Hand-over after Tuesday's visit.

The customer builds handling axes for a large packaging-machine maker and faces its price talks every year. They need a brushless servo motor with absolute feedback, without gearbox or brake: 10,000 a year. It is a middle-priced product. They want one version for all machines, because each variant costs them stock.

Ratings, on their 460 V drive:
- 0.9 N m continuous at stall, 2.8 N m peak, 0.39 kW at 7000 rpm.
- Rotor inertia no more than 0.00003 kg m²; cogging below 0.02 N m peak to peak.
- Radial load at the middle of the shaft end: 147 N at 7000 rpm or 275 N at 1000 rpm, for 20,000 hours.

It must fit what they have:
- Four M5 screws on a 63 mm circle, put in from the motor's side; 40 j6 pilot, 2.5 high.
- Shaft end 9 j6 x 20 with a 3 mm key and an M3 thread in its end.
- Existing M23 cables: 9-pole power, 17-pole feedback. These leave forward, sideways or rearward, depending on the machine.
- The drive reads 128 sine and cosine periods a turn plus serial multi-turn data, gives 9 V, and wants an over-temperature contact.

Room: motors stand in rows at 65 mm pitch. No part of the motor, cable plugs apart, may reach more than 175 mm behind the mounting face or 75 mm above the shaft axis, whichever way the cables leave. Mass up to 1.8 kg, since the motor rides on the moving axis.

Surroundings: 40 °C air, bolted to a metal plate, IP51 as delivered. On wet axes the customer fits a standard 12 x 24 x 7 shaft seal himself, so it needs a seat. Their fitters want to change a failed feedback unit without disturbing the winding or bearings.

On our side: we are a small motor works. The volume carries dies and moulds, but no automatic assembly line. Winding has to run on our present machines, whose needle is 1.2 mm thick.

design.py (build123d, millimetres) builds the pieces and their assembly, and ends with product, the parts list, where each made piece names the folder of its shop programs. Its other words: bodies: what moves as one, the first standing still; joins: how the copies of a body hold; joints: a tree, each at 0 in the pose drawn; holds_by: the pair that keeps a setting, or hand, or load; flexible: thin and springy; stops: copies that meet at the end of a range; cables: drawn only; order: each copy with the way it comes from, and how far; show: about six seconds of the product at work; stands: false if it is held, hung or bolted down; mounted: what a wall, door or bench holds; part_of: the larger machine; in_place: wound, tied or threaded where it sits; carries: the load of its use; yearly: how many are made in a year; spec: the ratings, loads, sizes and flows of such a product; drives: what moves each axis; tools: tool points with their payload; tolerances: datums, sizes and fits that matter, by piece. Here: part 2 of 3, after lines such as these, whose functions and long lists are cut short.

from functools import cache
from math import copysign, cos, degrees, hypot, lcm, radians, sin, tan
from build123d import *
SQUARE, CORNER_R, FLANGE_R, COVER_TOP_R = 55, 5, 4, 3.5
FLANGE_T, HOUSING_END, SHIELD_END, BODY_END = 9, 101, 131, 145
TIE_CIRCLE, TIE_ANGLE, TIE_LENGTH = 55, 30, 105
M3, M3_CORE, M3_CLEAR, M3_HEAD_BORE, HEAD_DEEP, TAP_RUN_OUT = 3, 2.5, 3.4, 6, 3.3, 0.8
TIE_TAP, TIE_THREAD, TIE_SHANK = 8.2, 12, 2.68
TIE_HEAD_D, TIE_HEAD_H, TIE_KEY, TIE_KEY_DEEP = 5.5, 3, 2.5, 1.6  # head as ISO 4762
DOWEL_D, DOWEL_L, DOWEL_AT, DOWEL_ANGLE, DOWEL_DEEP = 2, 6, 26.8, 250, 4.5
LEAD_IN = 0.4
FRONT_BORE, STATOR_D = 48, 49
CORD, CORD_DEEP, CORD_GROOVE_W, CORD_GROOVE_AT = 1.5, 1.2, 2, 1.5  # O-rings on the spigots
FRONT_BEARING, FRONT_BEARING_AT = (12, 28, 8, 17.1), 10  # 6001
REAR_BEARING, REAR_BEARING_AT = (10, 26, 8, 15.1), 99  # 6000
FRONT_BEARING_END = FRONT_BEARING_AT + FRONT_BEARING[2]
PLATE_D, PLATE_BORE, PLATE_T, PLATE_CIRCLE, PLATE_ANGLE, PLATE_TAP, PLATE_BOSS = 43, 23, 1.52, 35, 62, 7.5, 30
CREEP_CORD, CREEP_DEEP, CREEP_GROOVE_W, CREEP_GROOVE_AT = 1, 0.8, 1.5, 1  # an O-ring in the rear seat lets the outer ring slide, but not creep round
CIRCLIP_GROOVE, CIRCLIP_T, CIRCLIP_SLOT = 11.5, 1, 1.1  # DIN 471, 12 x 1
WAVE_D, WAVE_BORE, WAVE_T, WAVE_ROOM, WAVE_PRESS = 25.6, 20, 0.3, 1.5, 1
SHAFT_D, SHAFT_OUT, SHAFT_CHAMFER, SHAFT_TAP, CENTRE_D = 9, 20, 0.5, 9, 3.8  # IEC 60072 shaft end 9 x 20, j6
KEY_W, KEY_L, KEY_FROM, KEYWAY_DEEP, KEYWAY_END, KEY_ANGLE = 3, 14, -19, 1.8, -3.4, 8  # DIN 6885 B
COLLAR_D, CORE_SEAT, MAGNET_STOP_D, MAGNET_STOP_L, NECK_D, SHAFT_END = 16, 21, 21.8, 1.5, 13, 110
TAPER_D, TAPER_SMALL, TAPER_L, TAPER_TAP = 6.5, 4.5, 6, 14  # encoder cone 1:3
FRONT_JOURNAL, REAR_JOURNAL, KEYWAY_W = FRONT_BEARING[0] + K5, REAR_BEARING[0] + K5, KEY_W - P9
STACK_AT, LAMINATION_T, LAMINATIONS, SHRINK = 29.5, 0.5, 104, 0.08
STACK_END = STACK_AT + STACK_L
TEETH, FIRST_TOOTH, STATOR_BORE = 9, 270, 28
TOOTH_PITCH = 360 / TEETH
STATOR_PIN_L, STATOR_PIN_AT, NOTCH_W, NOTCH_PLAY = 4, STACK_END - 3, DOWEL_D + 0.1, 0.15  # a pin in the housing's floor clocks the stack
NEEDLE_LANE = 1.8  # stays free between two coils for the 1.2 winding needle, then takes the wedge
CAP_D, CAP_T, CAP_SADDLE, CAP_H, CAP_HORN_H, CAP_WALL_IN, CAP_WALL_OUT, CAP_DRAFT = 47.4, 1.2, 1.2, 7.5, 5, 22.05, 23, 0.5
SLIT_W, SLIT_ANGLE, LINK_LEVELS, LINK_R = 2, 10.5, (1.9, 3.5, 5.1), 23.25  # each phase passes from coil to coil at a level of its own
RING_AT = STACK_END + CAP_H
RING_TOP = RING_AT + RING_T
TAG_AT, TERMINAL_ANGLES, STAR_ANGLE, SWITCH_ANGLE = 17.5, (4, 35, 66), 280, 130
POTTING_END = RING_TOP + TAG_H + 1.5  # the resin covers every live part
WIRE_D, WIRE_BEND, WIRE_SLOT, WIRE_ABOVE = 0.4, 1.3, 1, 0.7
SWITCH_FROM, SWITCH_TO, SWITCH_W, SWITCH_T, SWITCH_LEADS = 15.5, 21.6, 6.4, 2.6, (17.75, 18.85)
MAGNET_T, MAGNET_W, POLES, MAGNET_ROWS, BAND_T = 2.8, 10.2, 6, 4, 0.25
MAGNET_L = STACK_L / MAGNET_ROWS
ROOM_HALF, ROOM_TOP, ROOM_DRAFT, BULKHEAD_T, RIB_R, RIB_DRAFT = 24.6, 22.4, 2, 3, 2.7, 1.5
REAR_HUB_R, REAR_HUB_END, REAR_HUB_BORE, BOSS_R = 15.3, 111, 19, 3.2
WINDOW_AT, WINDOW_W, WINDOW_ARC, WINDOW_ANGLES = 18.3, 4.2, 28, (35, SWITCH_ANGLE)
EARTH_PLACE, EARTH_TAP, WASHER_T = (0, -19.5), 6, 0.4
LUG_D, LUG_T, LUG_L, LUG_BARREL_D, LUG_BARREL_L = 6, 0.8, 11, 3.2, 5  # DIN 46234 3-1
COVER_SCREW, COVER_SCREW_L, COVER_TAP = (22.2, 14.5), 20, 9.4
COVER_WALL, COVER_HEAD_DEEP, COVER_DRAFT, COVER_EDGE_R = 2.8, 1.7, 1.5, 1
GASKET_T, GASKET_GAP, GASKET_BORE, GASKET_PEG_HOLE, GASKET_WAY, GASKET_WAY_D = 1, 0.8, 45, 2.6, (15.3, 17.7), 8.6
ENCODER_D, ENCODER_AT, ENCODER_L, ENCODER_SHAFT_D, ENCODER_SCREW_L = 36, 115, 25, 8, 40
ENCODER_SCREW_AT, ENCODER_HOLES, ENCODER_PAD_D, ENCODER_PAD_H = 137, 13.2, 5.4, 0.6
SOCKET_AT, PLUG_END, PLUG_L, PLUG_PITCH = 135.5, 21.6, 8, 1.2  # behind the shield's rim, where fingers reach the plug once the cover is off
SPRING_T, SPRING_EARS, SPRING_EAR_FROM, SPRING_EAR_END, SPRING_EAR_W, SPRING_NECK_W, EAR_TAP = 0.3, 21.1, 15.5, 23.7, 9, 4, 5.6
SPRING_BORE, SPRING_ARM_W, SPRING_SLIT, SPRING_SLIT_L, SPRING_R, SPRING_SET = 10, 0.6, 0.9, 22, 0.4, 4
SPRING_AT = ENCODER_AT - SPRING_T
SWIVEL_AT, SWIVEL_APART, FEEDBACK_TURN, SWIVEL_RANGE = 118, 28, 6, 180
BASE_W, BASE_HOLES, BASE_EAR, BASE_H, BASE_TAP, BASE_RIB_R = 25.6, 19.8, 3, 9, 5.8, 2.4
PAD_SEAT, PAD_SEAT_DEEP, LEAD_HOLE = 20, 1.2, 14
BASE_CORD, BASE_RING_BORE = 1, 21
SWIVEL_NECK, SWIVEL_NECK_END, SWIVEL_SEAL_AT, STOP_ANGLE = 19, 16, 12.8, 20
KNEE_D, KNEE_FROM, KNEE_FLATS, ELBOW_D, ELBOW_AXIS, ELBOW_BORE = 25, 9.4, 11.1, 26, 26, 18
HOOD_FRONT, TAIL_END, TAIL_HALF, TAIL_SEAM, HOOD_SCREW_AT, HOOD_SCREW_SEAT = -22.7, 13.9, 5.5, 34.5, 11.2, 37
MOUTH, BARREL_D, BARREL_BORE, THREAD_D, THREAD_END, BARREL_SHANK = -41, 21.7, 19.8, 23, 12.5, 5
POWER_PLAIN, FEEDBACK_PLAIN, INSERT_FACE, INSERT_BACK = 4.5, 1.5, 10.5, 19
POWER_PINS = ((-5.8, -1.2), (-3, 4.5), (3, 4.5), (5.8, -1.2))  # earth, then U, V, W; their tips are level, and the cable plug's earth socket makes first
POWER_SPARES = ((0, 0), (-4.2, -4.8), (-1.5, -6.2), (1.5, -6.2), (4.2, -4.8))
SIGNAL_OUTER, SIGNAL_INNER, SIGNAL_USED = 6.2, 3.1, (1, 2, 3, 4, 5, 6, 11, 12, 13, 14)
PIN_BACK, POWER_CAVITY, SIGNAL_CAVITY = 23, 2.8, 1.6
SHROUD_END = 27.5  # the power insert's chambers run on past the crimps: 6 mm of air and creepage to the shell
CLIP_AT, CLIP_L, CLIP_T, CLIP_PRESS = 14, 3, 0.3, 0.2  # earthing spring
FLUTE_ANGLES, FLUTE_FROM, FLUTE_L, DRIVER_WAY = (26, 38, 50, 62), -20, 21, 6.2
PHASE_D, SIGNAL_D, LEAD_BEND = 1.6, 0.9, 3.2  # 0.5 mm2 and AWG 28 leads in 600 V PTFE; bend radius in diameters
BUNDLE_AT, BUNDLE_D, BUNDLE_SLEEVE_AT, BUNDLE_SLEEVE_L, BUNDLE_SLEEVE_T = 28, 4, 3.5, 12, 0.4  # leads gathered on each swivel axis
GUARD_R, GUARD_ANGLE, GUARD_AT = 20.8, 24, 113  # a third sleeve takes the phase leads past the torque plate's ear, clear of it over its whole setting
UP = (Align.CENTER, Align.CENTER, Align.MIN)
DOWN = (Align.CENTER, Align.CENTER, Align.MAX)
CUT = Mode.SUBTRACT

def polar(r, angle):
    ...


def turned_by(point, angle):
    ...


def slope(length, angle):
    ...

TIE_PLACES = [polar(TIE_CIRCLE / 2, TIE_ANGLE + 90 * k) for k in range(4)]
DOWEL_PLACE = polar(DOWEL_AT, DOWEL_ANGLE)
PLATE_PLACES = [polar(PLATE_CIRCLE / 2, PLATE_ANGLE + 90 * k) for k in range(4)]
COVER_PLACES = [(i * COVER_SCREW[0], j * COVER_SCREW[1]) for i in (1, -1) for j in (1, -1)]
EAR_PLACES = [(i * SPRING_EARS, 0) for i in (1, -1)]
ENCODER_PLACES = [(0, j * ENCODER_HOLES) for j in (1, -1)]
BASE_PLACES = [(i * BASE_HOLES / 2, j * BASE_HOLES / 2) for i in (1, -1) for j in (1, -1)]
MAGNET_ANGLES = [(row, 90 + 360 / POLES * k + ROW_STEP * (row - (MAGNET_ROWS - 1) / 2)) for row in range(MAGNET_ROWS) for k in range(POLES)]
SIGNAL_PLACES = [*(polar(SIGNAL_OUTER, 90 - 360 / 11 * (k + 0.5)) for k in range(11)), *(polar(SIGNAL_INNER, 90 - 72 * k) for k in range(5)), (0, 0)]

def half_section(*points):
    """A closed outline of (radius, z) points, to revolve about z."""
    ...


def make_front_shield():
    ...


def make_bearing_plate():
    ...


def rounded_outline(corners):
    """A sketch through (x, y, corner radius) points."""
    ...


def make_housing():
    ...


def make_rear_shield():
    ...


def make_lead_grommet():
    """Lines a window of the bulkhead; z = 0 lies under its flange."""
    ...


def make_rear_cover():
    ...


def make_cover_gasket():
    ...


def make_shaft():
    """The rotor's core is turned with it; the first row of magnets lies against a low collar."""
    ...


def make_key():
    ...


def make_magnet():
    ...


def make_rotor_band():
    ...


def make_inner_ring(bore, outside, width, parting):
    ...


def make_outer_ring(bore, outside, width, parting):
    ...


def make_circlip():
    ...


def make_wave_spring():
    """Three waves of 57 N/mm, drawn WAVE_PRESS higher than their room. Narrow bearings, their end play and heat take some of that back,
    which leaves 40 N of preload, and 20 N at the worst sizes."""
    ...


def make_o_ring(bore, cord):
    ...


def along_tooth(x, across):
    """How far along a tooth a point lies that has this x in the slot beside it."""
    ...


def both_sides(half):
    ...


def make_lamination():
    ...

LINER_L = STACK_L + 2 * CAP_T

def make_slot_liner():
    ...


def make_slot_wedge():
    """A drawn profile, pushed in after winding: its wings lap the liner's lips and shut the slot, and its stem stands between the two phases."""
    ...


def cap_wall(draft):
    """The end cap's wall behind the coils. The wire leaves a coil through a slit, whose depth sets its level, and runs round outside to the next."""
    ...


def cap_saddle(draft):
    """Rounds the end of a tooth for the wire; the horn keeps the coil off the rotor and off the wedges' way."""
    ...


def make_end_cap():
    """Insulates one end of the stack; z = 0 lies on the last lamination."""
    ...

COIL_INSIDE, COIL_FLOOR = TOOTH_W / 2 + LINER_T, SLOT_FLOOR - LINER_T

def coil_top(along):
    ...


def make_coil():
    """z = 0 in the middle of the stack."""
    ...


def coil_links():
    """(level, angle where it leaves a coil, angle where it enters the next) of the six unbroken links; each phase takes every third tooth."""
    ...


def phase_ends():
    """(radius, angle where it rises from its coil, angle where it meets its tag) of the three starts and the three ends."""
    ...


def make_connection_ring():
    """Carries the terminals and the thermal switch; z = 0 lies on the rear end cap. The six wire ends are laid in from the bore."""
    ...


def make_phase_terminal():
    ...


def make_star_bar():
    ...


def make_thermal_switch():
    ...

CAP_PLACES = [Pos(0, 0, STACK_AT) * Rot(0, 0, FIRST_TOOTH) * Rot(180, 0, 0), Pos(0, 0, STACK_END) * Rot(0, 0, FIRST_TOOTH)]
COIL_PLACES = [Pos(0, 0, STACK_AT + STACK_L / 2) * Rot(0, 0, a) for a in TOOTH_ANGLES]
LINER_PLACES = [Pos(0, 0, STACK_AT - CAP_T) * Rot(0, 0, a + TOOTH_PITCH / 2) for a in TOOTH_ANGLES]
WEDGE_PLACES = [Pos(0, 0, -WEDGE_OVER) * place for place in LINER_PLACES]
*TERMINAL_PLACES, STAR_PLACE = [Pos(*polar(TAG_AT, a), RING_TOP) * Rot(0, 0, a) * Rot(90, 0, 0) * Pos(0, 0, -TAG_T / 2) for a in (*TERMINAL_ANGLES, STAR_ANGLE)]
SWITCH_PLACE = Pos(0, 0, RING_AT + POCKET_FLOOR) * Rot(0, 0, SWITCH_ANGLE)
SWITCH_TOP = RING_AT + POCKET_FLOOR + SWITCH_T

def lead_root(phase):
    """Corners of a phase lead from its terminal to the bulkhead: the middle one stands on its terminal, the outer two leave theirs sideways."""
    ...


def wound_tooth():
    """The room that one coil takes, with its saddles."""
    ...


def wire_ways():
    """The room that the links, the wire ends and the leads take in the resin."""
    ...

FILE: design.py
def make_potting():
    """The resin in the slots, round the coil ends and over the ring with its terminals, between mandrel and housing; z = 0 is the mounting face."""
    bore, front, back = STATOR_BORE / 2, STACK_AT - CAP_T, STACK_END + CAP_T
    tooth, wall, saddle, wedge, terminal = wound_tooth(), cap_wall(0), cap_saddle(0), make_slot_wedge(), make_phase_terminal()
    with BuildPart() as resin:
        for outside, start, end in ((FRONT_BORE / 2, STACK_AT - CAP_H, front), (STATOR_D / 2, back, POTTING_END)):
            revolve(half_section((bore, start), (outside, start), (outside, end), (bore, end)), Axis.Z)
        with BuildSketch(Plane.XY.offset(front)):
            with PolarLocations(COIL_FLOOR, TEETH, FIRST_TOOTH + TOOTH_PITCH / 2):
                Rectangle(COIL_FLOOR - bore + 1, NEEDLE_LANE - 0.04, align=(Align.MAX, Align.CENTER))
            Circle(bore, mode=CUT)
        extrude(amount=LINER_L)
        add([place * wedge for place in WEDGE_PLACES], mode=CUT)
        add([place * tooth for place in COIL_PLACES], mode=CUT)
        add([place * Rot(0, 0, k * TOOTH_PITCH) * saddle for place in CAP_PLACES for k in range(TEETH)], mode=CUT)
        add([place * wall for place in CAP_PLACES], mode=CUT)
        add(Pos(0, 0, RING_AT) * make_connection_ring(), mode=CUT)
        add([SWITCH_PLACE * make_thermal_switch(), STAR_PLACE * make_star_bar(), *(place * terminal for place in TERMINAL_PLACES)], mode=CUT)
        add(wire_ways(), mode=CUT)
    return resin.part


# ---------------------------------------------------------------- encoder

def make_encoder_body():
    with BuildPart() as body:
        r, bore = ENCODER_D / 2, ENCODER_SHAFT_D / 2 + 0.1
        revolve(half_section((bore, ENCODER_PAD_H), (r, ENCODER_PAD_H), (r, 10), (r - 0.4, 10), (r - 0.4, ENCODER_L - 1), (r - 1.4, ENCODER_L), (bore, ENCODER_L)), Axis.Z)
        with Locations(ENCODER_PLACES):  # two pads keep the torque plate's arms free
            Cylinder(ENCODER_PAD_D / 2, ENCODER_PAD_H, align=UP)
            Cylinder(1.25, 5, align=UP, mode=CUT)
        with Locations(Pos(0, 0, SOCKET_AT - ENCODER_AT) * Rot(0, 0, SWITCH_ANGLE) * Pos(PLUG_END, 0, 0)):
            add(make_encoder_plug(), mode=CUT)
    return body.part


def make_encoder_plug():
    """Two rows of four, with a key on one side; the wires leave at x = 0."""
    with BuildPart() as plug:
        Box(PLUG_L, 6.4, 3.4, align=(Align.MAX, Align.CENTER, Align.CENTER))
        with Locations((0, 1, 1.7)):
            Box(PLUG_L, 1.2, 0.8, align=(Align.MAX, Align.CENTER, Align.CENTER))
    return plug.part


def make_encoder_shaft():
    """z = 0 at the end of the motor's shaft."""
    r, seat, end = ENCODER_SHAFT_D / 2, ENCODER_SCREW_AT - SHAFT_END, ENCODER_AT + ENCODER_L - SHAFT_END
    rise = (TAPER_D - TAPER_SMALL) / 2 / TAPER_L
    with BuildPart() as shaft:
        revolve(half_section((1.6, 0.6 - TAPER_L), (TAPER_SMALL / 2 + 0.6 * rise, 0.6 - TAPER_L), (TAPER_D / 2 + 1.2 * rise, 1.2), (r, 1.2), (r, end), (2.9, end),
                             (2.9, seat), (1.6, seat)), Axis.Z)
    return shaft.part


def make_encoder_torque_plate():
    """A stiff middle hangs on eight spring arms: four to the encoder's pads give along y, four to the ears along x, and all along the axis.
    Turning pulls the arms lengthwise, so it stays stiff. The ears' slots set the commutation angle."""
    side, slit_at = 2 * ENCODER_HOLES + SPRING_ARM_W, ENCODER_HOLES - (SPRING_ARM_W + SPRING_SLIT) / 2
    with BuildSketch() as slits:
        with Locations(ENCODER_PLACES):
            Circle(ENCODER_PAD_D / 2 + SPRING_SLIT)
        Rectangle(side, 2 * slit_at, mode=Mode.INTERSECT)
        with PolarLocations(slit_at, 4):
            SlotOverall(SPRING_SLIT_L, SPRING_SLIT, rotation=90)
        with Locations(ENCODER_PLACES):
            Circle(ENCODER_PAD_D / 2, mode=CUT)
        fillet(slits.vertices().filter_by(lambda v: abs(v.X) < ENCODER_PAD_D and abs(v.Y) > slit_at - SPRING_SLIT), SPRING_R)
    edge, neck, ear = side / 2, SPRING_NECK_W / 2, SPRING_EAR_W / 2
    half = both_sides([(edge, -edge, 2), (edge, -neck, 2 * SPRING_R), (SPRING_EAR_FROM, -neck, 2 * SPRING_R), (SPRING_EAR_FROM, -ear, 1.5), (SPRING_EAR_END, -ear, 2)])
    with BuildPart() as spring:
        with BuildSketch() as flat:
            add(rounded_outline(half + [(-x, -y, r) for x, y, r in half]))
            with Locations(ENCODER_PLACES):
                Circle(ENCODER_PAD_D / 2)
            fillet(flat.vertices().filter_by(lambda v: abs(v.X) < ENCODER_PAD_D and abs(abs(v.Y) - edge) < 0.01), 2 * SPRING_R)
            add(slits.sketch, mode=CUT)
            Circle(SPRING_BORE / 2, mode=CUT)
            with Locations(ENCODER_PLACES):
                Circle(1.35, mode=CUT)
            for angle in (0, 180):
                SlotArc(CenterArc((0, 0), SPRING_EARS, angle - SPRING_SET, 2 * SPRING_SET, mode=Mode.PRIVATE), 3.2, mode=CUT)
        extrude(amount=SPRING_T)
    return spring.part


def make_earth_lug():
    with BuildPart() as lug:
        with BuildSketch():
            Circle(LUG_D / 2)
            Rectangle(LUG_L, 2.6, align=(Align.MIN, Align.CENTER))
            Circle(1.6, mode=CUT)
        extrude(amount=LUG_T)
        with BuildSketch(Plane.YZ.offset(LUG_L)):
            with Locations((0, LUG_BARREL_D / 2 - 0.1)):
                Circle(LUG_BARREL_D / 2)
        extrude(amount=-LUG_BARREL_L)
    return lug.part


def make_toothed_washer():
    with BuildPart() as washer:
        with BuildSketch():
            Circle(3)
            Circle(1.6, mode=CUT)
            with PolarLocations(3, 9):
                Rectangle(1.4, 0.6, mode=CUT)
        extrude(amount=WASHER_T)
    return washer.part


# ---------------------------------------------------------------- connectors

def sector(inner, outer, z0, z1, start, arc):
    """Part of a ring about z."""
    with BuildPart() as part:
        revolve(Rot(0, 0, start) * half_section((inner, z0), (outer, z0), (outer, z1), (inner, z1)), Axis.Z, arc)
    return part.part


def make_connector_base():
    """Flange and neck; the notch in the neck limits the swivel."""
    neck, groove = SWIVEL_NECK / 2 - 0.05, SWIVEL_NECK / 2 - 0.8
    with BuildPart() as base:
        with BuildSketch():
            RectangleRounded(BASE_W, BASE_W, (BASE_W - BASE_HOLES) / 2)
        extrude(amount=BASE_H)
        chamfer(base.edges().group_by(Axis.Z)[-1], 0.6)
        with Locations([(x, y, BASE_EAR) for x, y in BASE_PLACES]):
            Cone(3.1, 4.2, BASE_H - BASE_EAR, align=UP, mode=CUT)
            Hole(1.6)
        revolve(half_section((0, -1), (PAD_SEAT / 2 - LEAD_IN, -1), (PAD_SEAT / 2 - 0.05, LEAD_IN - 1), (PAD_SEAT / 2 - 0.05, 1), (neck, BASE_H), (neck, 10.5), (neck + 0.6, 10.5),
                             (neck + 0.6, 11.5), (neck, 11.5), (neck, SWIVEL_SEAL_AT - 0.7), (groove, SWIVEL_SEAL_AT - 0.7), (groove, SWIVEL_SEAL_AT + 0.7),
                             (neck, SWIVEL_SEAL_AT + 0.7), (neck, SWIVEL_NECK_END), (0, SWIVEL_NECK_END)), Axis.Z)
        add(sector(BASE_RING_BORE / 2 - 0.1, BASE_RING_BORE / 2 + 1.3, 0, 0.8 * BASE_CORD, 0, 360), mode=CUT)
        add(sector(5, 11, SWIVEL_NECK_END - 1.6, SWIVEL_NECK_END, 90 - SWIVEL_RANGE - STOP_ANGLE / 2, SWIVEL_RANGE + STOP_ANGLE), mode=CUT)
        Hole(LEAD_HOLE / 2)
    return base.part


@cache
def elbow_shell():
    """Knee and hood together."""
    top, side = ELBOW_AXIS + ELBOW_D / 2, ELBOW_D / 2 + 0.5
    with BuildPart() as shell:
        with BuildSketch(Plane.XZ.offset(-TAIL_END - 1)):
            with Locations((0, ELBOW_AXIS)):
                Circle(ELBOW_D / 2)
        extrude(amount=TAIL_END + 1 - HOOD_FRONT)
        chamfer(shell.edges().sort_by(Axis.Y)[0], 0.3)
        for y, half, high in ((-14, 3.2, top - 1), (TAIL_END + 1, TAIL_HALF + 0.6, top + 0.2)):  # the back rises to a flat round the screw
            with BuildSketch(Plane.XZ.offset(-y)):
                with Locations((0, high)):
                    Trapezoid(2 * half + 5, 7, 70, align=(Align.CENTER, Align.MAX))
        loft()
        with BuildSketch():  # seen from above, the back narrows to that flat
            with BuildLine():
                corner = (TAIL_HALF, (TAIL_END ** 2 - TAIL_HALF ** 2) ** 0.5)
                Polyline((0, HOOD_FRONT), (side, HOOD_FRONT), (side, -2))
                TangentArc((side, -2), corner, tangent=(0, 1))
                TangentArc((0, TAIL_END), corner, tangent=(1, 0))
                mirror(about=Plane.YZ)
            make_face()
        extrude(amount=2 * ELBOW_AXIS, mode=Mode.INTERSECT)
        with BuildSketch(Plane.XY.offset(KNEE_FROM)):  # flats let the base's screws pass
            Circle(KNEE_D / 2)
            Rectangle(2 * KNEE_FLATS, 2 * KNEE_FLATS, rotation=45, mode=Mode.INTERSECT)
        extrude(amount=ELBOW_AXIS - KNEE_FROM)
        with Locations(Plane.XZ.shift_origin((0, 0, ELBOW_AXIS))):  # four grip flutes each side
            with Locations([(*polar(ELBOW_D / 2 + 0.4, 90 + way * angle), -FLUTE_FROM) for way in (1, -1) for angle in FLUTE_ANGLES]):
                Cylinder(0.8, FLUTE_L, align=DOWN, mode=CUT)
        with Locations([(way * (KNEE_D / 2 + 3.4), 2, KNEE_FROM + 7) for way in (1, -1)]):
            Cone(3.4, 4.3, 10, mode=CUT)
        with Locations((0, 0, ELBOW_AXIS)):
            Sphere(ELBOW_BORE / 2 + 0.2, mode=CUT)
            Cylinder(ELBOW_BORE / 2, -HOOD_FRONT, rotation=(90, 0, 0), align=UP, mode=CUT)
            Cylinder(LEAD_HOLE / 2 + 0.5, ELBOW_AXIS, align=DOWN, mode=CUT)
    return shell.part


def below_mitre():
    """The knee's share of the elbow: the seam slopes up to the back at 45 degrees."""
    low, front = ELBOW_AXIS - ELBOW_D / 2 + 0.5, -KNEE_D / 2 - 1
    with BuildPart() as share:
        with BuildSketch(Plane.YZ):
            Polygon((front, 0), (20, 0), (20, TAIL_SEAM), (front + TAIL_SEAM - low, TAIL_SEAM), (front, low), align=None)
        extrude(amount=ELBOW_D, both=True)
    return share.part


def make_connector_knee():
    r = SWIVEL_NECK / 2
    with BuildPart() as knee:
        add(elbow_shell())
        add(below_mitre(), mode=Mode.INTERSECT)
        revolve(half_section((0, 0), (r, 0), (r, 10.45), (r + 0.65, 10.45), (r + 0.65, 11.55), (r, 11.55), (r, SWIVEL_NECK_END + 0.1), (0, SWIVEL_NECK_END + 0.1)), Axis.Z, mode=CUT)
        add(sector(LEAD_HOLE / 2 + 0.6, r + 0.3, SWIVEL_NECK_END - 1.4, SWIVEL_NECK_END + 0.5, 90 - STOP_ANGLE / 2, STOP_ANGLE))
        with BuildSketch():  # with the hood off, each base screw comes straight down a flute on its driver
            with PolarLocations(KNEE_FLATS, 4, 45):
                RectangleRounded(2 * DRIVER_WAY, 2 * DRIVER_WAY, DRIVER_WAY / 2, align=(Align.MIN, Align.CENTER))
        extrude(amount=TAIL_SEAM, mode=CUT)
        with Locations((0, HOOD_SCREW_AT, TAIL_SEAM)):
            Cylinder(1.25, 5, align=DOWN, mode=CUT)
    return knee.part


def make_connector_hood():
    top = ELBOW_AXIS + ELBOW_D / 2
    with BuildPart() as marks:  # the arrow that lines up the plug, and the ring and arc over the swivel
        with BuildSketch(Plane.XY.offset(top - 2)):
            Circle(2.9)
            Circle(2.4, mode=CUT)
            SlotArc(CenterArc((0, 0), 5, -20, 220, mode=Mode.PRIVATE), 0.5)
            with Locations((0, -16.5)):
                RegularPolygon(2.2, 3, rotation=-90)
        extrude(amount=3)
        with Locations((0, 0, ELBOW_AXIS)):
            Cylinder(ELBOW_D / 2 - 0.25, 50, rotation=(90, 0, 0), mode=CUT)
    with BuildPart() as hood:
        add(elbow_shell())
        add(below_mitre(), mode=CUT)
        add(marks.part, mode=CUT)
        with Locations(Plane.XZ.offset(-HOOD_FRONT).shift_origin((0, HOOD_FRONT, ELBOW_AXIS))):
            Cylinder(BARREL_D / 2, BARREL_SHANK, align=DOWN, mode=CUT)
        with Locations((0, HOOD_SCREW_AT, HOOD_SCREW_SEAT)):
            Cylinder(2.75, 5, align=UP, mode=CUT)
            Cylinder(1.35, 5, align=DOWN, mode=CUT)
    return hood.part


def make_barrel(plain):
    """M23 x 1 with four quick-lock gaps; the mouth is z = 0, the thread begins after plain. Its turns are rings."""
    r, crest, collar = BARREL_D / 2, THREAD_D / 2, MOUTH - HOOD_FRONT
    ridges = [(r - 0.3, -plain)]
    for k in range(round(THREAD_END - plain)):
        ridges += [(r, -plain - k - 0.1), (crest, -plain - k - 0.4), (crest, -plain - k - 0.6), (r, -plain - k - 0.9)]
    with BuildPart() as barrel:
        revolve(half_section((BARREL_BORE / 2 + 0.25, 0), (r - 0.25, 0), (r, -0.3), (r, collar + 2.2), (ELBOW_D / 2 - 0.8, collar + 2), (ELBOW_D / 2 - 0.3, collar + 1.4),
                             (ELBOW_D / 2 - 0.3, collar), (r, collar), (r, collar - BARREL_SHANK), (ELBOW_BORE / 2, collar - BARREL_SHANK), (ELBOW_BORE / 2, -INSERT_BACK),
                             (BARREL_BORE / 2, -INSERT_BACK), (BARREL_BORE / 2, -0.3)), Axis.Z)
        for k in range(4):
            revolve(Rot(0, 0, 55 + 90 * k) * half_section(*ridges, (r - 0.3, -THREAD_END)), Axis.Z, 70)
            add(sector(r - 0.3, crest + 0.2, -THREAD_END - 2.2, -THREAD_END - 1, 52 + 90 * k, 78))
    return barrel.part


def make_earthing_spring():
    """Part of the power insert: grips the earth pin and presses on the barrel, so the shell is earthed without the swivel."""
    pin = Vector(POWER_PINS[0])
    with BuildPart() as spring:
        with BuildSketch(Plane.XY.offset(-CLIP_AT)):
            with Locations(pin):
                Circle(POWER_CAVITY / 2 + CLIP_T)
            foot = turned_by(pin.normalized() * (BARREL_BORE / 2 + CLIP_PRESS - CLIP_T / 2), -30)
            SlotCenterPoint((pin + foot) / 2, foot, CLIP_T)
            with Locations(pin):
                Circle(POWER_CAVITY / 2, mode=CUT)
        extrude(amount=-CLIP_L)
    return spring.part


def make_power_insert():
    with BuildPart() as insert:
        with Locations((0, 0, -0.3)):
            Cylinder(BARREL_BORE / 2, INSERT_BACK - 0.3, align=DOWN)
            Cylinder(ELBOW_BORE / 2 - 0.05, SHROUD_END - 0.3, align=DOWN)
            Cylinder(BARREL_BORE / 2 - 0.8, INSERT_FACE - 0.3, align=DOWN, mode=CUT)
        with Locations((0, BARREL_BORE / 2 - 1.3, -1.5)):  # key
            Box(1.6, 1.6, INSERT_FACE, align=DOWN)
        with Locations(POWER_PINS):
            Hole(POWER_CAVITY / 2)
        with Locations(POWER_SPARES):
            Hole(SIGNAL_CAVITY / 2)
        add(make_earthing_spring(), mode=CUT)
    return insert.part


def make_feedback_insert():
    with BuildPart() as insert:
        revolve(half_section((0, -INSERT_FACE), (7.9, -INSERT_FACE), (7.9, -INSERT_FACE - 3), (BARREL_BORE / 2, -INSERT_FACE - 3), (BARREL_BORE / 2, -INSERT_BACK),
                             (0, -INSERT_BACK)), Axis.Z)
        with Locations([(*polar(7.9, angle), -INSERT_FACE) for angle in (122, 237)]):  # keyways
            Cylinder(0.8, 0.8, align=DOWN, mode=CUT)
        with Locations(SIGNAL_PLACES):
            Hole(SIGNAL_CAVITY / 2)
    return insert.part


def make_pin(d, body, tip):
    """A crimp contact; z = 0 is the connector's mouth."""
    with BuildPart() as pin:
        with Locations((0, 0, -tip)):
            Cylinder(d / 2, INSERT_FACE - tip, align=DOWN)
        fillet(pin.edges().sort_by(Axis.Z)[-1], 0.45 * d)
        with Locations((0, 0, -INSERT_FACE)):
            Cylinder(body / 2, PIN_BACK - INSERT_FACE, align=DOWN)
    return pin.part


def make_lead_sleeve():
    """Grips leads as one bundle, so that they twist together in a swivel and keep off the torque plate's edge."""
    with BuildPart() as sleeve:
        Cylinder(BUNDLE_D / 2 + BUNDLE_SLEEVE_T, BUNDLE_SLEEVE_L, align=UP)
        Hole(BUNDLE_D / 2)
    return sleeve.part


# ---------------------------------------------------------------- screws and dowels

def make_screw(d, length, head):
    """ISO 4762 "cap", ISO 7380 "button" or ISO 7045 "pan"; z = 0 under the head."""
    wide, high, key = {("cap", 3): (5.5, 3, 2.5), ("button", 3): (5.7, 1.65, 2), ("pan", 3): (5.6, 2.4, 0), ("pan", 2.5): (5, 2.1, 0)}[head, d]
    with BuildPart() as screw:
        Cylinder(wide / 2, high, align=UP)
        fillet(screw.edges().sort_by(Axis.Z)[-1], {"cap": 0.1, "button": 0.85, "pan": 0.55}[head] * high)
        Cylinder(d / 2, length, align=DOWN)
        chamfer(screw.edges().sort_by(Axis.Z)[0], 0.12 * d)
        with BuildSketch(Plane.XY.offset(high)):
            if key:
                RegularPolygon(key / 2, 6, major_radius=False)
            else:
                Rectangle(0.55 * wide, 0.6)
                Rectangle(0.6, 0.55 * wide)
        extrude(amount=-0.55 * high, mode=CUT)
    return screw.part


def make_body_screw():
    """Clamps the housing between the shields; its shank stays at the size that the thread is rolled from."""
    with BuildPart() as screw:
        revolve(half_section((0, -TIE_LENGTH), (M3 / 2, -TIE_LENGTH), (M3 / 2, TIE_THREAD - TIE_LENGTH), (TIE_SHANK / 2, TIE_THREAD - TIE_LENGTH), (TIE_SHANK / 2, 0),
                             (TIE_HEAD_D / 2, 0), (TIE_HEAD_D / 2, TIE_HEAD_H - 0.3), (TIE_HEAD_D / 2 - 0.3, TIE_HEAD_H), (0, TIE_HEAD_H)), Axis.Z)
        with BuildSketch(Plane.XY.offset(TIE_HEAD_H)):
            RegularPolygon(TIE_KEY / 2, 6, major_radius=False)
        extrude(amount=-TIE_KEY_DEEP, mode=CUT)
    return screw.part


def make_dowel(length):
    with BuildPart() as dowel:
        Cylinder(DOWEL_D / 2, length, align=UP)
        chamfer(dowel.edges().filter_by(GeomType.CIRCLE), 0.2)
    return dowel.part


# ---------------------------------------------------------------- places in the product

MOTOR = Location(Plane((0, 0, SQUARE / 2), (-1, 0, 0), (0, 1, 0)))
ROTOR = MOTOR * Rot(0, 0, -KEY_ANGLE)
POWER_PAD, FEEDBACK_PAD = Pos(-SWIVEL_APART / 2, SWIVEL_AT, SQUARE), Pos(SWIVEL_APART / 2, SWIVEL_AT, SQUARE)
POWER, FEEDBACK = POWER_PAD, FEEDBACK_PAD * Rot(0, 0, FEEDBACK_TURN)
AT_MOUTH = Pos(0, MOUTH, ELBOW_AXIS) * Rot(90, 0, 0)
FLIP = Rot(180, 0, 0)


def at(z, place=(0, 0)):
    return MOTOR * Pos(*place, z)


def spot(frame, *point):
    return (frame * Pos(*point)).position


def lead(points, radius):
    """Points and directions along straight runs that are joined by bends of that radius."""
    run = [(points[0], (points[1] - points[0]).normalized())]
    for before, corner, after in zip(points, points[1:], points[2:]):
        into, out = (corner - before).normalized(), (after - corner).normalized()
        half = radians(into.get_angle(out)) / 2
        middle = corner + (out - into).normalized() * radius * (1 / cos(half) - 1)
        run += [(corner - into * radius * tan(half), into), (middle, (into + out).normalized()), (corner + out * radius * tan(half), out)]
    return run + [(points[-1], (points[-1] - points[-2]).normalized())]


def cable(d, finish, run, elbow="frame"):
    return {"d": d, "finish": finish, "through": [[elbow if p.Z > SQUARE + SWIVEL_NECK_END else "frame", list(p), list(way)] for p, way in run]}


def to_pin(inside, connector, place, d, finish, elbow):
    """A lead from inside the motor, straight up through the swivel and forward to its pin."""
    end, before = spot(connector * AT_MOUTH, *place, -PIN_BACK), spot(connector * AT_MOUTH, *place, -SHROUD_END - 1)
    points = [spot(MOTOR, *p) for p in inside]
    return cable(d, finish, lead([*points, Vector(points[-1].X, points[-1].Y, end.Z), before, end], LEAD_BEND * d), elbow)


def winding_point(r, angle, z, *way):
    """A place on the winding wire with its direction: outward, round and rearward."""
    return spot(MOTOR, *polar(r, angle), z), spot(MOTOR, *turned_by(way, angle)) - MOTOR.position


def winding_arc(r, start, end, z):
    steps = int(abs(end - start) / 15) + 1
    return [winding_point(r, start + (end - start) * k / steps, z, 0, copysign(1, end - start), 0) for k in range(steps + 1)]


def winding_wires():
    """Each phase is one wire: from its terminal into the first coil, round the rear end cap to the second and third, and up to the star bar."""
    runs = []
    for level, start, end in coil_links():
        z, bend, corner = STACK_END + level, degrees(WIRE_BEND / (LINK_R - WIRE_BEND)), COIL_INSIDE - CAP_SADDLE
        face = along_tooth(COIL_FLOOR, corner + hypot(slope(COIL_FLOOR, SLIT_ANGLE) - corner, level - CAP_T)) / cos(radians(SLIT_ANGLE))
        radii = (face, LINK_R - WIRE_BEND)
        runs.append([*(winding_point(r, start, z, 1, 0, 0) for r in radii), *winding_arc(LINK_R, start + bend, end - bend, z),
                     *(winding_point(r, end, z, -1, 0, 0) for r in radii[::-1])])
    for r, start, end in phase_ends():
        z, bend = RING_TOP + WIRE_ABOVE, copysign(degrees(WIRE_BEND / r), end - start)
        runs.append([*(winding_point(r, start, height, 0, 0, 1) for height in (coil_top(r) - 0.1, z - WIRE_BEND)), *winding_arc(r, start + bend, end, z)])
    return [cable(WIRE_D, "copper", run) for run in runs]


def in_bundle(side, across, along):
    """Where a lead enters the bundle under the power (1) or the feedback (-1) swivel."""
    return side * SWIVEL_APART / 2 + across, BUNDLE_AT, SWIVEL_AT + along


def in_guard(phase):
    """Where a phase lead lies in the sleeve beside the torque plate; the middle one is nearest the encoder."""
    point = turned_by(Vector(GUARD_R, 0) + Vector(polar((BUNDLE_D - PHASE_D) / 2 - 0.03, 180 - 120 * (phase - 1))), GUARD_ANGLE)
    return point.X, point.Y


# Service loops beside the encoder: pin; colour; z where the lead leaves the window's line; z from where it runs rearward through the sleeve; z of its turn;
# y of its return; place in the bundle
PHASE_LOOPS = ((2, "black", 106.5, 110, 140, 19.4, (-1, 1)), (3, "blue", 106.5, 110.5, 138, 17.4, (-1, -1)), (1, "brown", 107, 109, 138, 19, (1, 1)))


def power_leads():
    apart, leads = PHASE_D / 2 + 0.03, []
    for phase, (pin, colour, leaves, z, turn, back, (i, j)) in enumerate(PHASE_LOOPS):
        *root, rise = lead_root(phase)
        (x, y), bundle = in_guard(phase), in_bundle(1, i * apart, j * apart)
        inside = [*root, (*rise[:2], leaves), (x, y, z), (x, y, turn), (bundle[0], back, turn), (bundle[0], back, bundle[2])]
        leads.append(to_pin(inside, POWER, POWER_PINS[pin], PHASE_D, colour + " plastic", "power elbow"))
    z = REAR_HUB_END + WASHER_T + LUG_BARREL_D / 2 - 0.1
    earth = [(EARTH_PLACE[0] + LUG_L, EARTH_PLACE[1], z), (17, EARTH_PLACE[1], z), (17, -9, z), (9.5, 8, z), (9.5, 16, z), (14.5, 22, z + 1.5), in_bundle(1, apart, -apart)]
    return leads + [to_pin(earth, POWER, POWER_PINS[0], PHASE_D, "green plastic", "power elbow")]


SIGNAL_BUNDLE = [(x, 0.87 * row) for row in (-1, 0, 1) for x in ((-1, 0, 1) if row else (-1.5, -0.5, 0.5, 1.5))]
ENCODER_WIRES = ((11, "orange", 9), (3, "red", 5), (4, "pink", 4), (6, "blue", 2), (2, "white", 8), (1, "black", 7), (12, "green", 3), (5, "grey", 0))  # pin, colour, place in the bundle
SWITCH_WIRES = ((14, "yellow", 1), (13, "yellow", 6))
SWITCH_LOOP = (5, 16.6, 107, 113.2)  # a service loop over the bearing's hub: x and y of its turn, z of its two runs


def feedback_leads():
    runs = []
    for k, (_, _, place) in enumerate(ENCODER_WIRES):
        row, side = k // 4, PLUG_PITCH * (k % 4 - 1.5)
        z, r = SOCKET_AT + PLUG_PITCH * (row - 0.5), PLUG_END + 3 + row * PLUG_PITCH
        runs.append([tuple(turned_by(p, SWITCH_ANGLE)) for p in ((PLUG_END, side, z), (r, side, z), (r, side, SWIVEL_AT + SIGNAL_BUNDLE[place][1]))])
    for r, (_, _, place) in zip(SWITCH_LEADS, SWITCH_WIRES):
        (x, y), (turn_x, turn_y, low, high), apart = polar(r, SWITCH_ANGLE), SWITCH_LOOP, r - SWITCH_LEADS[0]
        across = in_bundle(-1, *SIGNAL_BUNDLE[place])[0]
        runs.append([(x, y, SWITCH_TOP), (x, y, low), (-turn_x, turn_y + apart, low), *((turn_x, turn_y + apart, z) for z in (low, high)), (across, turn_y + apart, high),
                     (across, BUNDLE_AT - 6, high + 0.5)])
    return [to_pin([*run, in_bundle(-1, *SIGNAL_BUNDLE[place])], FEEDBACK, SIGNAL_PLACES[pin - 1], SIGNAL_D, colour + " plastic", "feedback elbow")
            for run, (pin, colour, place) in zip(runs, ENCODER_WIRES + SWITCH_WIRES)]


if __name__ == "__main__":
    lamination, liner, cap, coil, magnet, terminal = make_lamination(), make_slot_liner(), make_end_cap(), make_coil(), make_magnet(), make_phase_terminal()
    wedge = make_slot_wedge()
    base, knee, hood, dowel, grommet = make_connector_base(), make_connector_knee(), make_connector_hood(), make_dowel(DOWEL_L), make_lead_grommet()
    power_pin, signal_pin, lead_sleeve = make_pin(2, POWER_CAVITY, 1), make_pin(1, SIGNAL_CAVITY, 2.5), make_lead_sleeve()
    base_seal, swivel_seal = make_o_ring(BASE_RING_BORE, BASE_CORD), make_o_ring(SWIVEL_NECK - 1.6, 1)
    body_screw, plate_screw, cover_screw = make_body_screw(), make_screw(M3, 8, "button"), make_screw(M3, COVER_SCREW_L, "button")
    base_screw, ear_screw, spring_screw, hood_screw = make_screw(M3, 8, "cap"), make_screw(M3, 5, "cap"), make_screw(2.5, 4, "pan"), make_screw(2.5, 6, "pan")
    cord_at = CORD_GROOVE_AT + CORD_GROOVE_W / 2
    assembly = Compound(children=[
        at(0) * make_front_shield(),  # Front shield-1
        at(FLANGE_T) * make_housing(),  # Housing-1
        at(HOUSING_END) * make_rear_shield(),  # Rear shield-1
        *[at(HOUSING_END + BULKHEAD_T) * Rot(0, 0, angle) * grommet for angle in WINDOW_ANGLES],  # Lead grommet

        at(SHIELD_END + (GASKET_GAP - GASKET_T) / 2) * make_cover_gasket(),  # Cover gasket-1
        at(SHIELD_END + GASKET_GAP) * make_rear_cover(),  # Rear cover-1
        at(FLANGE_T + cord_at) * make_o_ring(FRONT_BORE - 2 * CORD, CORD),  # Front O-ring-1
        at(HOUSING_END - cord_at) * make_o_ring(STATOR_D - 2 * CORD, CORD),  # Rear O-ring-1
        *[at(z - DOWEL_L / 2, DOWEL_PLACE) * dowel for z in (FLANGE_T, HOUSING_END)],  # Dowel
        at(STATOR_PIN_AT, (0, -SQUARE / 2)) * Rot(-90, 0, 0) * make_dowel(STATOR_PIN_L),  # Stator pin-1
        *[at(HEAD_DEEP, place) * FLIP * body_screw for place in TIE_PLACES],  # Body screw
        *[at(BODY_END - COVER_HEAD_DEEP, place) * cover_screw for place in COVER_PLACES],  # Cover screw
        *[at(STACK_AT + k * LAMINATION_T) * Rot(0, 0, FIRST_TOOTH) * lamination for k in range(LAMINATIONS)],  # Lamination
        *[MOTOR * place * cap for place in CAP_PLACES],  # End cap
        *[MOTOR * place * liner for place in LINER_PLACES],  # Slot liner
        *[MOTOR * place * coil for place in COIL_PLACES],  # Coil
        *[MOTOR * place * wedge for place in WEDGE_PLACES],  # Slot wedge
        at(RING_AT) * make_connection_ring(),  # Connection ring-1
        *[MOTOR * place * terminal for place in TERMINAL_PLACES],  # Phase terminal
        MOTOR * STAR_PLACE * make_star_bar(),  # Star bar-1
        MOTOR * SWITCH_PLACE * make_thermal_switch(),  # Thermal switch-1
        at(0) * make_potting(),  # Potting-1
        ROTOR * make_shaft(),  # Shaft-1
        ROTOR * Pos(0, SHAFT_D / 2 - KEYWAY_DEEP, KEY_FROM) * make_key(),  # Key-1
        *[ROTOR * Pos(0, 0, STACK_AT + row * MAGNET_L) * Rot(0, 0, angle) * magnet for row, angle in MAGNET_ANGLES],  # Magnet
        at(STACK_AT) * make_rotor_band(),  # Rotor band-1
        at(FRONT_BEARING_AT) * make_inner_ring(*FRONT_BEARING),  # Front bearing inner ring-1
        at(FRONT_BEARING_AT) * make_outer_ring(*FRONT_BEARING),  # Front bearing outer ring-1
        at(REAR_BEARING_AT) * make_inner_ring(*REAR_BEARING),  # Rear bearing inner ring-1
        at(REAR_BEARING_AT) * make_outer_ring(*REAR_BEARING),  # Rear bearing outer ring-1
        at(FRONT_BEARING_AT - CIRCLIP_T) * make_circlip(),  # Circlip-1
        at(FRONT_BEARING_END) * make_bearing_plate(),  # Bearing plate-1
        *[at(FRONT_BEARING_END + PLATE_T, place) * plate_screw for place in PLATE_PLACES],  # Plate screw
        at(REAR_BEARING_AT + REAR_BEARING[2] - WAVE_PRESS / 2) * make_wave_spring(),  # Wave spring-1
        at(HOUSING_END + CREEP_GROOVE_AT + CREEP_GROOVE_W / 2) * make_o_ring(REAR_BEARING[1], CREEP_CORD),  # Bearing O-ring-1
        at(ENCODER_AT) * make_encoder_body(),  # Encoder body-1
        at(SHAFT_END) * make_encoder_shaft(),  # Encoder shaft-1
        at(ENCODER_SCREW_AT) * make_screw(M3, ENCODER_SCREW_L, "cap"),  # Encoder centre screw-1
        at(SOCKET_AT, polar(PLUG_END, SWITCH_ANGLE)) * Rot(0, 0, SWITCH_ANGLE) * make_encoder_plug(),  # Encoder plug-1
        at(SPRING_AT) * make_encoder_torque_plate(),  # Encoder torque plate-1
        *[at(SPRING_AT, place) * FLIP * spring_screw for place in ENCODER_PLACES],  # Encoder screw
        *[at(ENCODER_AT, place) * ear_screw for place in EAR_PLACES],  # Torque plate screw
        at(REAR_HUB_END, EARTH_PLACE) * make_toothed_washer(),  # Toothed washer-1
        at(REAR_HUB_END + WASHER_T, EARTH_PLACE) * make_earth_lug(),  # Earth lug-1
        at(REAR_HUB_END + WASHER_T + LUG_T, EARTH_PLACE) * make_screw(M3, 6, "button"),  # Earth screw-1
        *[pad * Pos(0, 0, BUNDLE_SLEEVE_AT) * lead_sleeve for pad in (POWER_PAD, FEEDBACK_PAD)],  # Lead sleeve
        at(GUARD_AT, polar(GUARD_R, GUARD_ANGLE)) * lead_sleeve,  # Lead sleeve-3
        *[pad * base for pad in (POWER_PAD, FEEDBACK_PAD * Rot(0, 0, 180))],  # Connector base
        *[pad * Pos(0, 0, 0.4 * BASE_CORD) * base_seal for pad in (POWER_PAD, FEEDBACK_PAD)],  # Base O-ring
        *[pad * Pos(0, 0, SWIVEL_SEAL_AT) * swivel_seal for pad in (POWER_PAD, FEEDBACK_PAD)],  # Swivel seal
        *[pad * Pos(x, y, BASE_EAR) * base_screw for pad in (POWER_PAD, FEEDBACK_PAD) for x, y in BASE_PLACES],  # Base screw
        *[place * knee for place in (POWER, FEEDBACK)],  # Connector knee
        *[place * hood for place in (POWER, FEEDBACK)],  # Connector hood
        *[place * Pos(0, HOOD_SCREW_AT, HOOD_SCREW_SEAT) * hood_screw for place in (POWER, FEEDBACK)],  # Hood screw
        POWER * AT_MOUTH * make_barrel(POWER_PLAIN),  # Power barrel-1
        POWER * AT_MOUTH * make_power_insert(),  # Power insert-1
        POWER * AT_MOUTH * make_earthing_spring(),  # Earthing spring-1
        *[POWER * AT_MOUTH * Pos(place) * power_pin for place in POWER_PINS],  # Power pin
        FEEDBACK * AT_MOUTH * make_barrel(FEEDBACK_PLAIN),  # Feedback barrel-1
        FEEDBACK * AT_MOUTH * make_feedback_insert(),  # Feedback insert-1
        FEEDBACK * AT_MOUTH * Pos(0, 0, -INSERT_FACE - 1.8) * make_o_ring(15.5, 2.3),  # Feedback insert seal-1
        *[FEEDBACK * AT_MOUTH * Pos(SIGNAL_PLACES[pin - 1]) * signal_pin for pin in SIGNAL_USED],  # Signal pin
    ])


def copies(name, count, first=1):
    return [f"{name}-{k}" for k in range(first, first + count)]


def put(names, way, travel):
    return {"put": [names] if isinstance(names, str) else names, "from": list(way), "travel": travel}


def tapped(d, pitch, start, end):
    return {"male": False, "d": d, "pitch": pitch, "from": list(start), "to": list(end)}


FRONT, REAR, ABOVE, BELOW = (0, -1, 0), (0, 1, 0), (0, 0, 1), (0, 0, -1)
SWIVEL, HOOD, ENCODER = "M23 rotatable flange with friction seal, 25.6 square", "M23 x 1 right-angle receptacle shell", "multi-turn absolute encoder 36 mm, 128 sin/cos, 9 V 0.5 W"
POWER_INSERT, SIGNAL_INSERT = "M23 power insert, 9 poles, 630 V, with earthing spring", "M23 signal insert, 17 poles, with seal"
FRONT_BEARING_UNIT, REAR_BEARING_UNIT = ({"bought": f"BEARING {size}-2RS C3, FKM lips, polyurea grease for 150 C", "material": "steel", "finish": "steel"} for size in (6001, 6000))
AHEAD = [spot(place, 0, -1, 0) - place.position for place in (POWER, FEEDBACK)]
MAGNETS = copies("Magnet", POLES * MAGNET_ROWS)
SHEETS = copies("Lamination", LAMINATIONS)
TAGS = [*copies("Phase terminal", 3), "Star bar-1"]
CONTACTS = [copies("Power pin", len(POWER_PINS)), copies("Signal pin", len(SIGNAL_USED))]
ON_FRONT_JOURNAL = [FRONT_JOURNAL / 2, 0, FRONT_BEARING_AT + FRONT_BEARING[2] / 2]


def elbow_pieces(k, name):
    return [f"Connector knee-{k}", f"Connector hood-{k}", f"Hood screw-{k}", f"{name} barrel-1", f"{name} insert-1", *CONTACTS[k - 1]]


def connector_steps(k, name, insert):
    return [
        {"group": f"{name} hood", "steps": [
            {"put": [f"Connector hood-{k}", f"{name} barrel-1"]}, put(insert, AHEAD[k - 1], 30),
            put(CONTACTS[k - 1], -AHEAD[k - 1], 60)]},
        put(f"Lead sleeve-{k}", ABOVE, 20), put(f"Base O-ring-{k}", ABOVE, 10), put([f"Connector base-{k}", f"Swivel seal-{k}", f"Connector knee-{k}"], ABOVE, 40),
        put(copies("Base screw", 4, 4 * k - 3), ABOVE, 45)]


product = {
    "name": "Brushless servo motor, 63 mm frame, 0.9 N m, 7000 rpm",
    "yearly": 10000,
    "pieces": {
        "Front shield": {"folder": "front_shield", "material": "aluminium A380", "finish": "aluminium"},
        "Housing": {"folder": "housing", "material": "aluminium 6063-T6", "finish": "black paint"},
        "Rear shield": {"folder": "rear_shield", "material": "aluminium A380", "finish": "black paint", "threads": [tapped(M3, 0.5, (*p, 0), (*p, TIE_TAP)) for p in TIE_PLACES]},
        "Rear cover": {"folder": "rear_cover", "material": "aluminium A380", "finish": "black paint"},
        "Cover gasket": {"folder": "cover_gasket", "material": "rubber FKM", "finish": "black rubber"},
        "Lead grommet": {"folder": "lead_grommet", "material": "silicone", "finish": "#b5482e rubber"},
        "Bearing plate": {"folder": "bearing_plate", "material": "steel DC01", "finish": "zinc steel"},
        "Shaft": {"folder": "shaft", "material": "steel C45", "finish": "steel"},
        "Lamination": {"folder": "lamination", "material": "electrical steel M400-50A", "finish": "steel"},  # EN 10106; the strip's C5 coat insulates sheet from sheet
        "End cap": {"folder": "end_cap", "material": "PPS-GF40 V0", "finish": "#e6e0cc plastic"},
        "Slot liner": {"folder": "slot_liner", "material": "aramid paper", "finish": "white plastic"},
        "Slot wedge": {"folder": "slot_wedge", "material": "PPS-GF40 V0", "finish": "#e6e0cc plastic"},
        "Connection ring": {"folder": "connection_ring", "material": "PPS-GF40 V0", "finish": "#e6e0cc plastic"},
        "Phase terminal": {"folder": "phase_terminal", "material": "brass C260", "finish": "tin"},
        "Star bar": {"folder": "star_bar", "material": "brass C260", "finish": "tin"},
        "Encoder torque plate": {"folder": "encoder_torque_plate", "material": "stainless spring steel 301", "finish": "stainless steel"},
        "Body screw": {"folder": "body_screw", "material": "bolt steel 23MnB4", "finish": "zinc steel",
                       "threads": [{"male": True, "d": M3, "pitch": 0.5, "from": [0, 0, TIE_THREAD - TIE_LENGTH], "to": [0, 0, -TIE_LENGTH]}]},
        "Coil": {"bought": "enamelled copper winding wire 0.355 mm, grade 2, class H, 84 turns", "material": "copper", "finish": "copper", "grams": 9.8},
        "Potting": {"bought": "epoxy potting resin, class H", "material": "epoxy", "finish": "clear", "grams": 30},
        "Thermal switch": {"bought": "bimetal thermal switch 140 C in an insulating case, normally closed, 250 V 2.5 A, with 600 V leads", "finish": "white plastic", "grams": 1},
        "Magnet": {"bought": "NdFeB arc magnet N42SH, R10.5 x 2.8 x 10.2 x 13", "material": "neodymium", "finish": "nickel", "grams": 2.9},
        "Rotor band": {"bought": "aramid cord, wound wet with epoxy", "material": "aramid", "finish": "#c9a227 plastic", "grams": 1.5, "flexible": True},
        "Key": {"bought": "parallel key DIN 6885 B 3 x 3 x 14", "material": "steel", "finish": "steel", "grams": 1},
        # C3, since the k5 journals take up the play of a normal bearing; sealed, since the front one alone shuts the shaft's way in
        "Front bearing inner ring": FRONT_BEARING_UNIT, "Front bearing outer ring": FRONT_BEARING_UNIT,
        "Rear bearing inner ring": REAR_BEARING_UNIT, "Rear bearing outer ring": REAR_BEARING_UNIT,
        "Circlip": {"bought": "circlip DIN 471 12 x 1", "material": "spring steel", "finish": "blackened steel", "grams": 0.5, "flexible": True},
        "Wave spring": {"bought": "wave spring washer 25.6 x 20 x 0.3, free height 2.5, for bearing 6000", "material": "spring steel", "finish": "blackened steel", "grams": 0.5, "flexible": True},
        "Front O-ring": {"bought": "ORING 45x1.5", "material": "rubber FKM"}, "Rear O-ring": {"bought": "ORING 46x1.5", "material": "rubber FKM"},
        "Base O-ring": {"bought": "ORING 21x1", "material": "rubber FKM"}, "Bearing O-ring": {"bought": "ORING 26x1", "material": "rubber FKM"},
        "Feedback insert seal": {"bought": SIGNAL_INSERT, "material": "rubber FKM", "finish": "#56603a rubber", "grams": 0.3},
        "Dowel": {"bought": "ISO2338 2x6"}, "Stator pin": {"bought": "ISO2338 2x4"},
        "Cover screw": {"bought": "ISO7380 M3x20", "finish": "blackened steel"}, "Plate screw": {"bought": "ISO7380 M3x8"},
        "Base screw": {"bought": "ISO4762 M3x8", "finish": "blackened steel"}, "Hood screw": {"bought": "ISO7045 M2.5x6", "finish": "blackened steel"},
        "Encoder centre screw": {"bought": "ISO4762 M3x40"}, "Encoder screw": {"bought": "ISO7045 M2.5x4"}, "Torque plate screw": {"bought": "ISO4762 M3x5"},
        "Earth screw": {"bought": "ISO7380 M3x6"},
        "Toothed washer": {"bought": "toothed washer DIN 6797 A 3.2", "material": "spring steel", "finish": "zinc steel", "grams": 0.05},
        "Earth lug": {"bought": "ring terminal DIN 46234 3-1", "material": "copper", "finish": "tin", "grams": 0.5},
        "Encoder body": {"bought": ENCODER, "finish": "#33373c plastic", "grams": 58, "threads": [tapped(2.5, 0.45, (*p, 0), (*p, 5)) for p in ENCODER_PLACES]},
        "Encoder shaft": {"bought": ENCODER, "material": "stainless steel", "finish": "stainless steel", "grams": 10},
        "Encoder plug": {"bought": "keyed crimp plug, 2 x 4 poles", "material": "PA6", "finish": "white plastic", "grams": 0.3},
        "Lead sleeve": {"bought": "PVDF heat-shrink sleeve 6.4/3.2, 175 C, cut to 12", "material": "PVDF", "finish": "black plastic", "grams": 0.1},
        "Connector base": {"bought": SWIVEL, "material": "zinc", "finish": "black paint", "grams": 27},
        "Swivel seal": {"bought": SWIVEL, "material": "rubber FKM", "finish": "black rubber", "grams": 0.1},
        "Connector knee": {"bought": SWIVEL, "material": "zinc", "finish": "black paint", "grams": 30,
                           "threads": [tapped(2.5, 0.45, (0, HOOD_SCREW_AT, TAIL_SEAM), (0, HOOD_SCREW_AT, TAIL_SEAM - 5))]},
        "Connector hood": {"bought": HOOD, "material": "zinc", "finish": "black paint", "grams": 36},
        "Power barrel": {"bought": HOOD, "material": "zinc", "finish": "nickel", "grams": 13},
        "Feedback barrel": {"bought": HOOD, "material": "zinc", "finish": "nickel", "grams": 13},
        "Power insert": {"bought": POWER_INSERT, "material": "PA6-GF30 V0", "finish": "#6a1410 plastic", "grams": 6},
        "Earthing spring": {"bought": POWER_INSERT, "material": "phosphor bronze", "finish": "tin", "grams": 0.1, "flexible": True},
        "Feedback insert": {"bought": SIGNAL_INSERT, "material": "PBT-GF30 V0", "finish": "#cfc6a8 plastic", "grams": 3},
        "Power pin": {"bought": "gilded crimp contact pin 2 mm, 30 A", "material": "brass", "finish": "gold", "grams": 0.8},
        "Signal pin": {"bought": "gilded crimp contact pin 1 mm, 7 A", "material": "brass", "finish": "gold", "grams": 0.25},
    },
    "bodies": {
        "frame": ["Housing-1"],
        "rotor": ["Shaft-1", "Key-1", *MAGNETS, "Rotor band-1", "Front bearing inner ring-1", "Rear bearing inner ring-1", "Circlip-1", "Encoder shaft-1",
                  "Encoder centre screw-1"],
        "power elbow": [*elbow_pieces(1, "Power"), "Earthing spring-1"],
        "feedback elbow": [*elbow_pieces(2, "Feedback"), "Feedback insert seal-1"],
    },
    "joins": [
        *[[a, b, "press"] for a, b in zip(SHEETS, SHEETS[1:])],  # peg in pit
        *[[sheet, "Housing-1", "press"] for sheet in SHEETS],  # shrunk in, with the housing at 180 C
        *[[name, "Potting-1", "glue"] for name in [*copies("End cap", 2), *copies("Slot liner", TEETH), *copies("Slot wedge", TEETH), *copies("Coil", TEETH), *TAGS,
                                                   "Connection ring-1", "Thermal switch-1", "Housing-1"]],
        *[[name, "Connection ring-1", "press"] for name in TAGS],
        ["Stator pin-1", "Housing-1", "press"], ["Key-1", "Shaft-1", "press"], *[[name, other, "glue"] for name in MAGNETS for other in ("Shaft-1", "Rotor band-1")],
        ["Front bearing inner ring-1", "Shaft-1", "press"], ["Rear bearing inner ring-1", "Shaft-1", "press"],
        ["Dowel-1", "Front shield-1", "press"], ["Dowel-2", "Rear shield-1", "press"],  # m6 in H7 is a push fit; the blind holes keep them captive
        ["Encoder plug-1", "Encoder body-1", "press"], ["Power insert-1", "Power barrel-1", "press"], ["Feedback insert-1", "Feedback barrel-1", "press"],
        *[[pin, insert, "press"] for pins, insert in zip(CONTACTS, ("Power insert-1", "Feedback insert-1")) for pin in pins],
    ],
    "joints": [
        {"name": "shaft", "type": "hinge", "on": "frame", "moves": "rotor", "at": [0, FRONT_BEARING_AT, SQUARE / 2], "axis": [0, 1, 0]},
        {"name": "power swivel", "type": "hinge", "on": "frame", "moves": "power elbow", "at": list(spot(POWER, 0, 0, SWIVEL_SEAL_AT)), "axis": [0, 0, 1],
         "range": [-SWIVEL_RANGE, 0], "holds_by": ["Swivel seal-1", "Connector knee-1"]},
        {"name": "feedback swivel", "type": "hinge", "on": "frame", "moves": "feedback elbow", "at": list(spot(FEEDBACK, 0, 0, SWIVEL_SEAL_AT)), "axis": [0, 0, 1],
         "range": [-FEEDBACK_TURN, SWIVEL_RANGE - FEEDBACK_TURN], "holds_by": ["Swivel seal-2", "Connector knee-2"]},
    ],
    "stops": [
        *[{"joint": "power swivel", "at": end, "between": ["Connector knee-1", "Connector base-1"]} for end in (-SWIVEL_RANGE, 0)],
        *[{"joint": "feedback swivel", "at": end - FEEDBACK_TURN, "between": ["Connector knee-2", "Connector base-2"]} for end in (0, SWIVEL_RANGE)],
    ],
    # 252 turns a phase and the stepped rows give 0.42 N m an ampere (peak) with hot magnets, and 3 N m at 7.2 A; 7000 rpm induces 276 V between lines.
    # Cogging stays near 0.01 N m. At stall 5.6 ohms a phase (cold) make 54 W when hot, which leave through housing and flange.
    "drives": [{"joint": "shaft", "by": ["Coil-1", "Magnet-1"], "rated": 0.9, "peak": 2.8, "speed": 7000 * 6, "brake": False}],
    "tools": [{"on": "Shaft-1", "at": [0, -SHAFT_OUT / 2, SQUARE / 2], "payload_kg": 15}],
    # The drive stands in a cabinet and carries fuses, current limit, stop button and safe torque off. There is no brake and no fan.
    # Phases U, V, W: drive output, to 460 V, 2.1 A at stall, 7.2 A peak; power pins A, B, C, 0.5 mm2 leads, phase terminals, three coils each, star bar.
    # Earth: power pin D, green lead, lug on its own screw in the rear shield; the insert's spring earths the connector's shell,
    # and the other metal is bonded to it by screws on seats that are masked from the paint.
    # Encoder: 9 V, 60 mA from the drive on feedback pins 11, 12; sine on 1, 2, cosine on 3, 4, data on 5, 6; eight wires to its plug.
    # Thermal switch: the drive's 24 V, 10 mA input on feedback pins 13, 14; two yellow leads. 0.8 of PPS and 1.4 of resin lie between it and the winding.
    # Phase and switch leads have service loops, so that a hood lifts off with its pins in; the earth lug and the encoder's plug come loose at their own ends.
    "cables": [*power_leads(), *feedback_leads(), *winding_wires()],
    "order": [
        {"group": "ring", "steps": [{"put": ["Connection ring-1"]}, put([*TAGS, "Thermal switch-1"], REAR, 10)]},
        {"group": "stator", "steps": [  # the die stacks the sheets on their pegs as it blanks them
            {"put": SHEETS[:1]}, *[put(sheet, REAR, 5) for sheet in SHEETS[1:]], put("End cap-1", FRONT, 15), put("End cap-2", REAR, 15),
            put(copies("Slot liner", TEETH), REAR, 70), {"put": copies("Coil", TEETH), "in_place": "wound"}, put(copies("Slot wedge", TEETH), REAR, 70), put("@ring", REAR, 15)]},
        {"group": "rotor", "steps": [  # a fixture steps the rows; magnetised and balanced before its bearing goes on
            {"put": ["Shaft-1"]}, *[put(name, spot(ROTOR, *polar(1, angle), 0) - ROTOR.position, 10) for name, (_, angle) in zip(MAGNETS, MAGNET_ANGLES)],
            {"put": ["Rotor band-1"], "in_place": "wound"}, put(["Rear bearing inner ring-1", "Rear bearing outer ring-1"], REAR, 20)]},
        {"group": "front end", "steps": [
            {"put": ["Front shield-1"]}, put(["Front O-ring-1", "Dowel-1"], REAR, 12), put(["Front bearing inner ring-1", "Front bearing outer ring-1"], REAR, 15),
            put("Bearing plate-1", REAR, 10), put(copies("Plate screw", 4), REAR, 12), put("@rotor", REAR, 45), put("Circlip-1", FRONT, 35)]},
        {"group": "rear end", "steps": [{"put": ["Rear shield-1"]}, put(copies("Lead grommet", 2), REAR, 35), put(["Rear O-ring-1", "Dowel-2", "Wave spring-1"], FRONT, 20),
                                        put("Bearing O-ring-1", FRONT, 15)]},
        {"group": "encoder", "steps": [{"put": ["Encoder body-1", "Encoder shaft-1"]}, put("Encoder torque plate-1", FRONT, 15), put(copies("Encoder screw", 2), FRONT, 15)]},
        {"put": ["Housing-1"]}, put("Stator pin-1", BELOW, 10), put("@stator", REAR, 90), {"put": ["Potting-1"], "in_place": "poured"},
        put("@front end", FRONT, 110), put("@rear end", REAR, 25), put(copies("Body screw", 4), FRONT, 115),
        # The leads go through grommets, sleeves and swivels while the encoder's room is empty, and their slack is drawn back into it as the hoods close;
        put("Lead sleeve-3", REAR, 25),
        *connector_steps(1, "Power", ["Power insert-1", "Earthing spring-1"]), *connector_steps(2, "Feedback", ["Feedback insert-1", "Feedback insert seal-1"]),
        put("@Power hood", ABOVE, 25), put("@Feedback hood", ABOVE, 25), put(copies("Hood screw", 2), ABOVE, 12),
        put("Toothed washer-1", REAR, 25), put("Earth lug-1", REAR, 25), put("Earth screw-1", REAR, 30),
        put("@encoder", REAR, 35), put("Encoder centre screw-1", REAR, 50), put(copies("Torque plate screw", 2), REAR, 35),
        put("Encoder plug-1", spot(MOTOR, *polar(1, SWITCH_ANGLE), 0) - MOTOR.position, 10),
        put("Cover gasket-1", REAR, 15), put("Rear cover-1", REAR, 15), put(copies("Cover screw", 4), REAR, 25),
        put("Key-1", spot(ROTOR, 0, 1, 0) - ROTOR.position, 10),
    ],
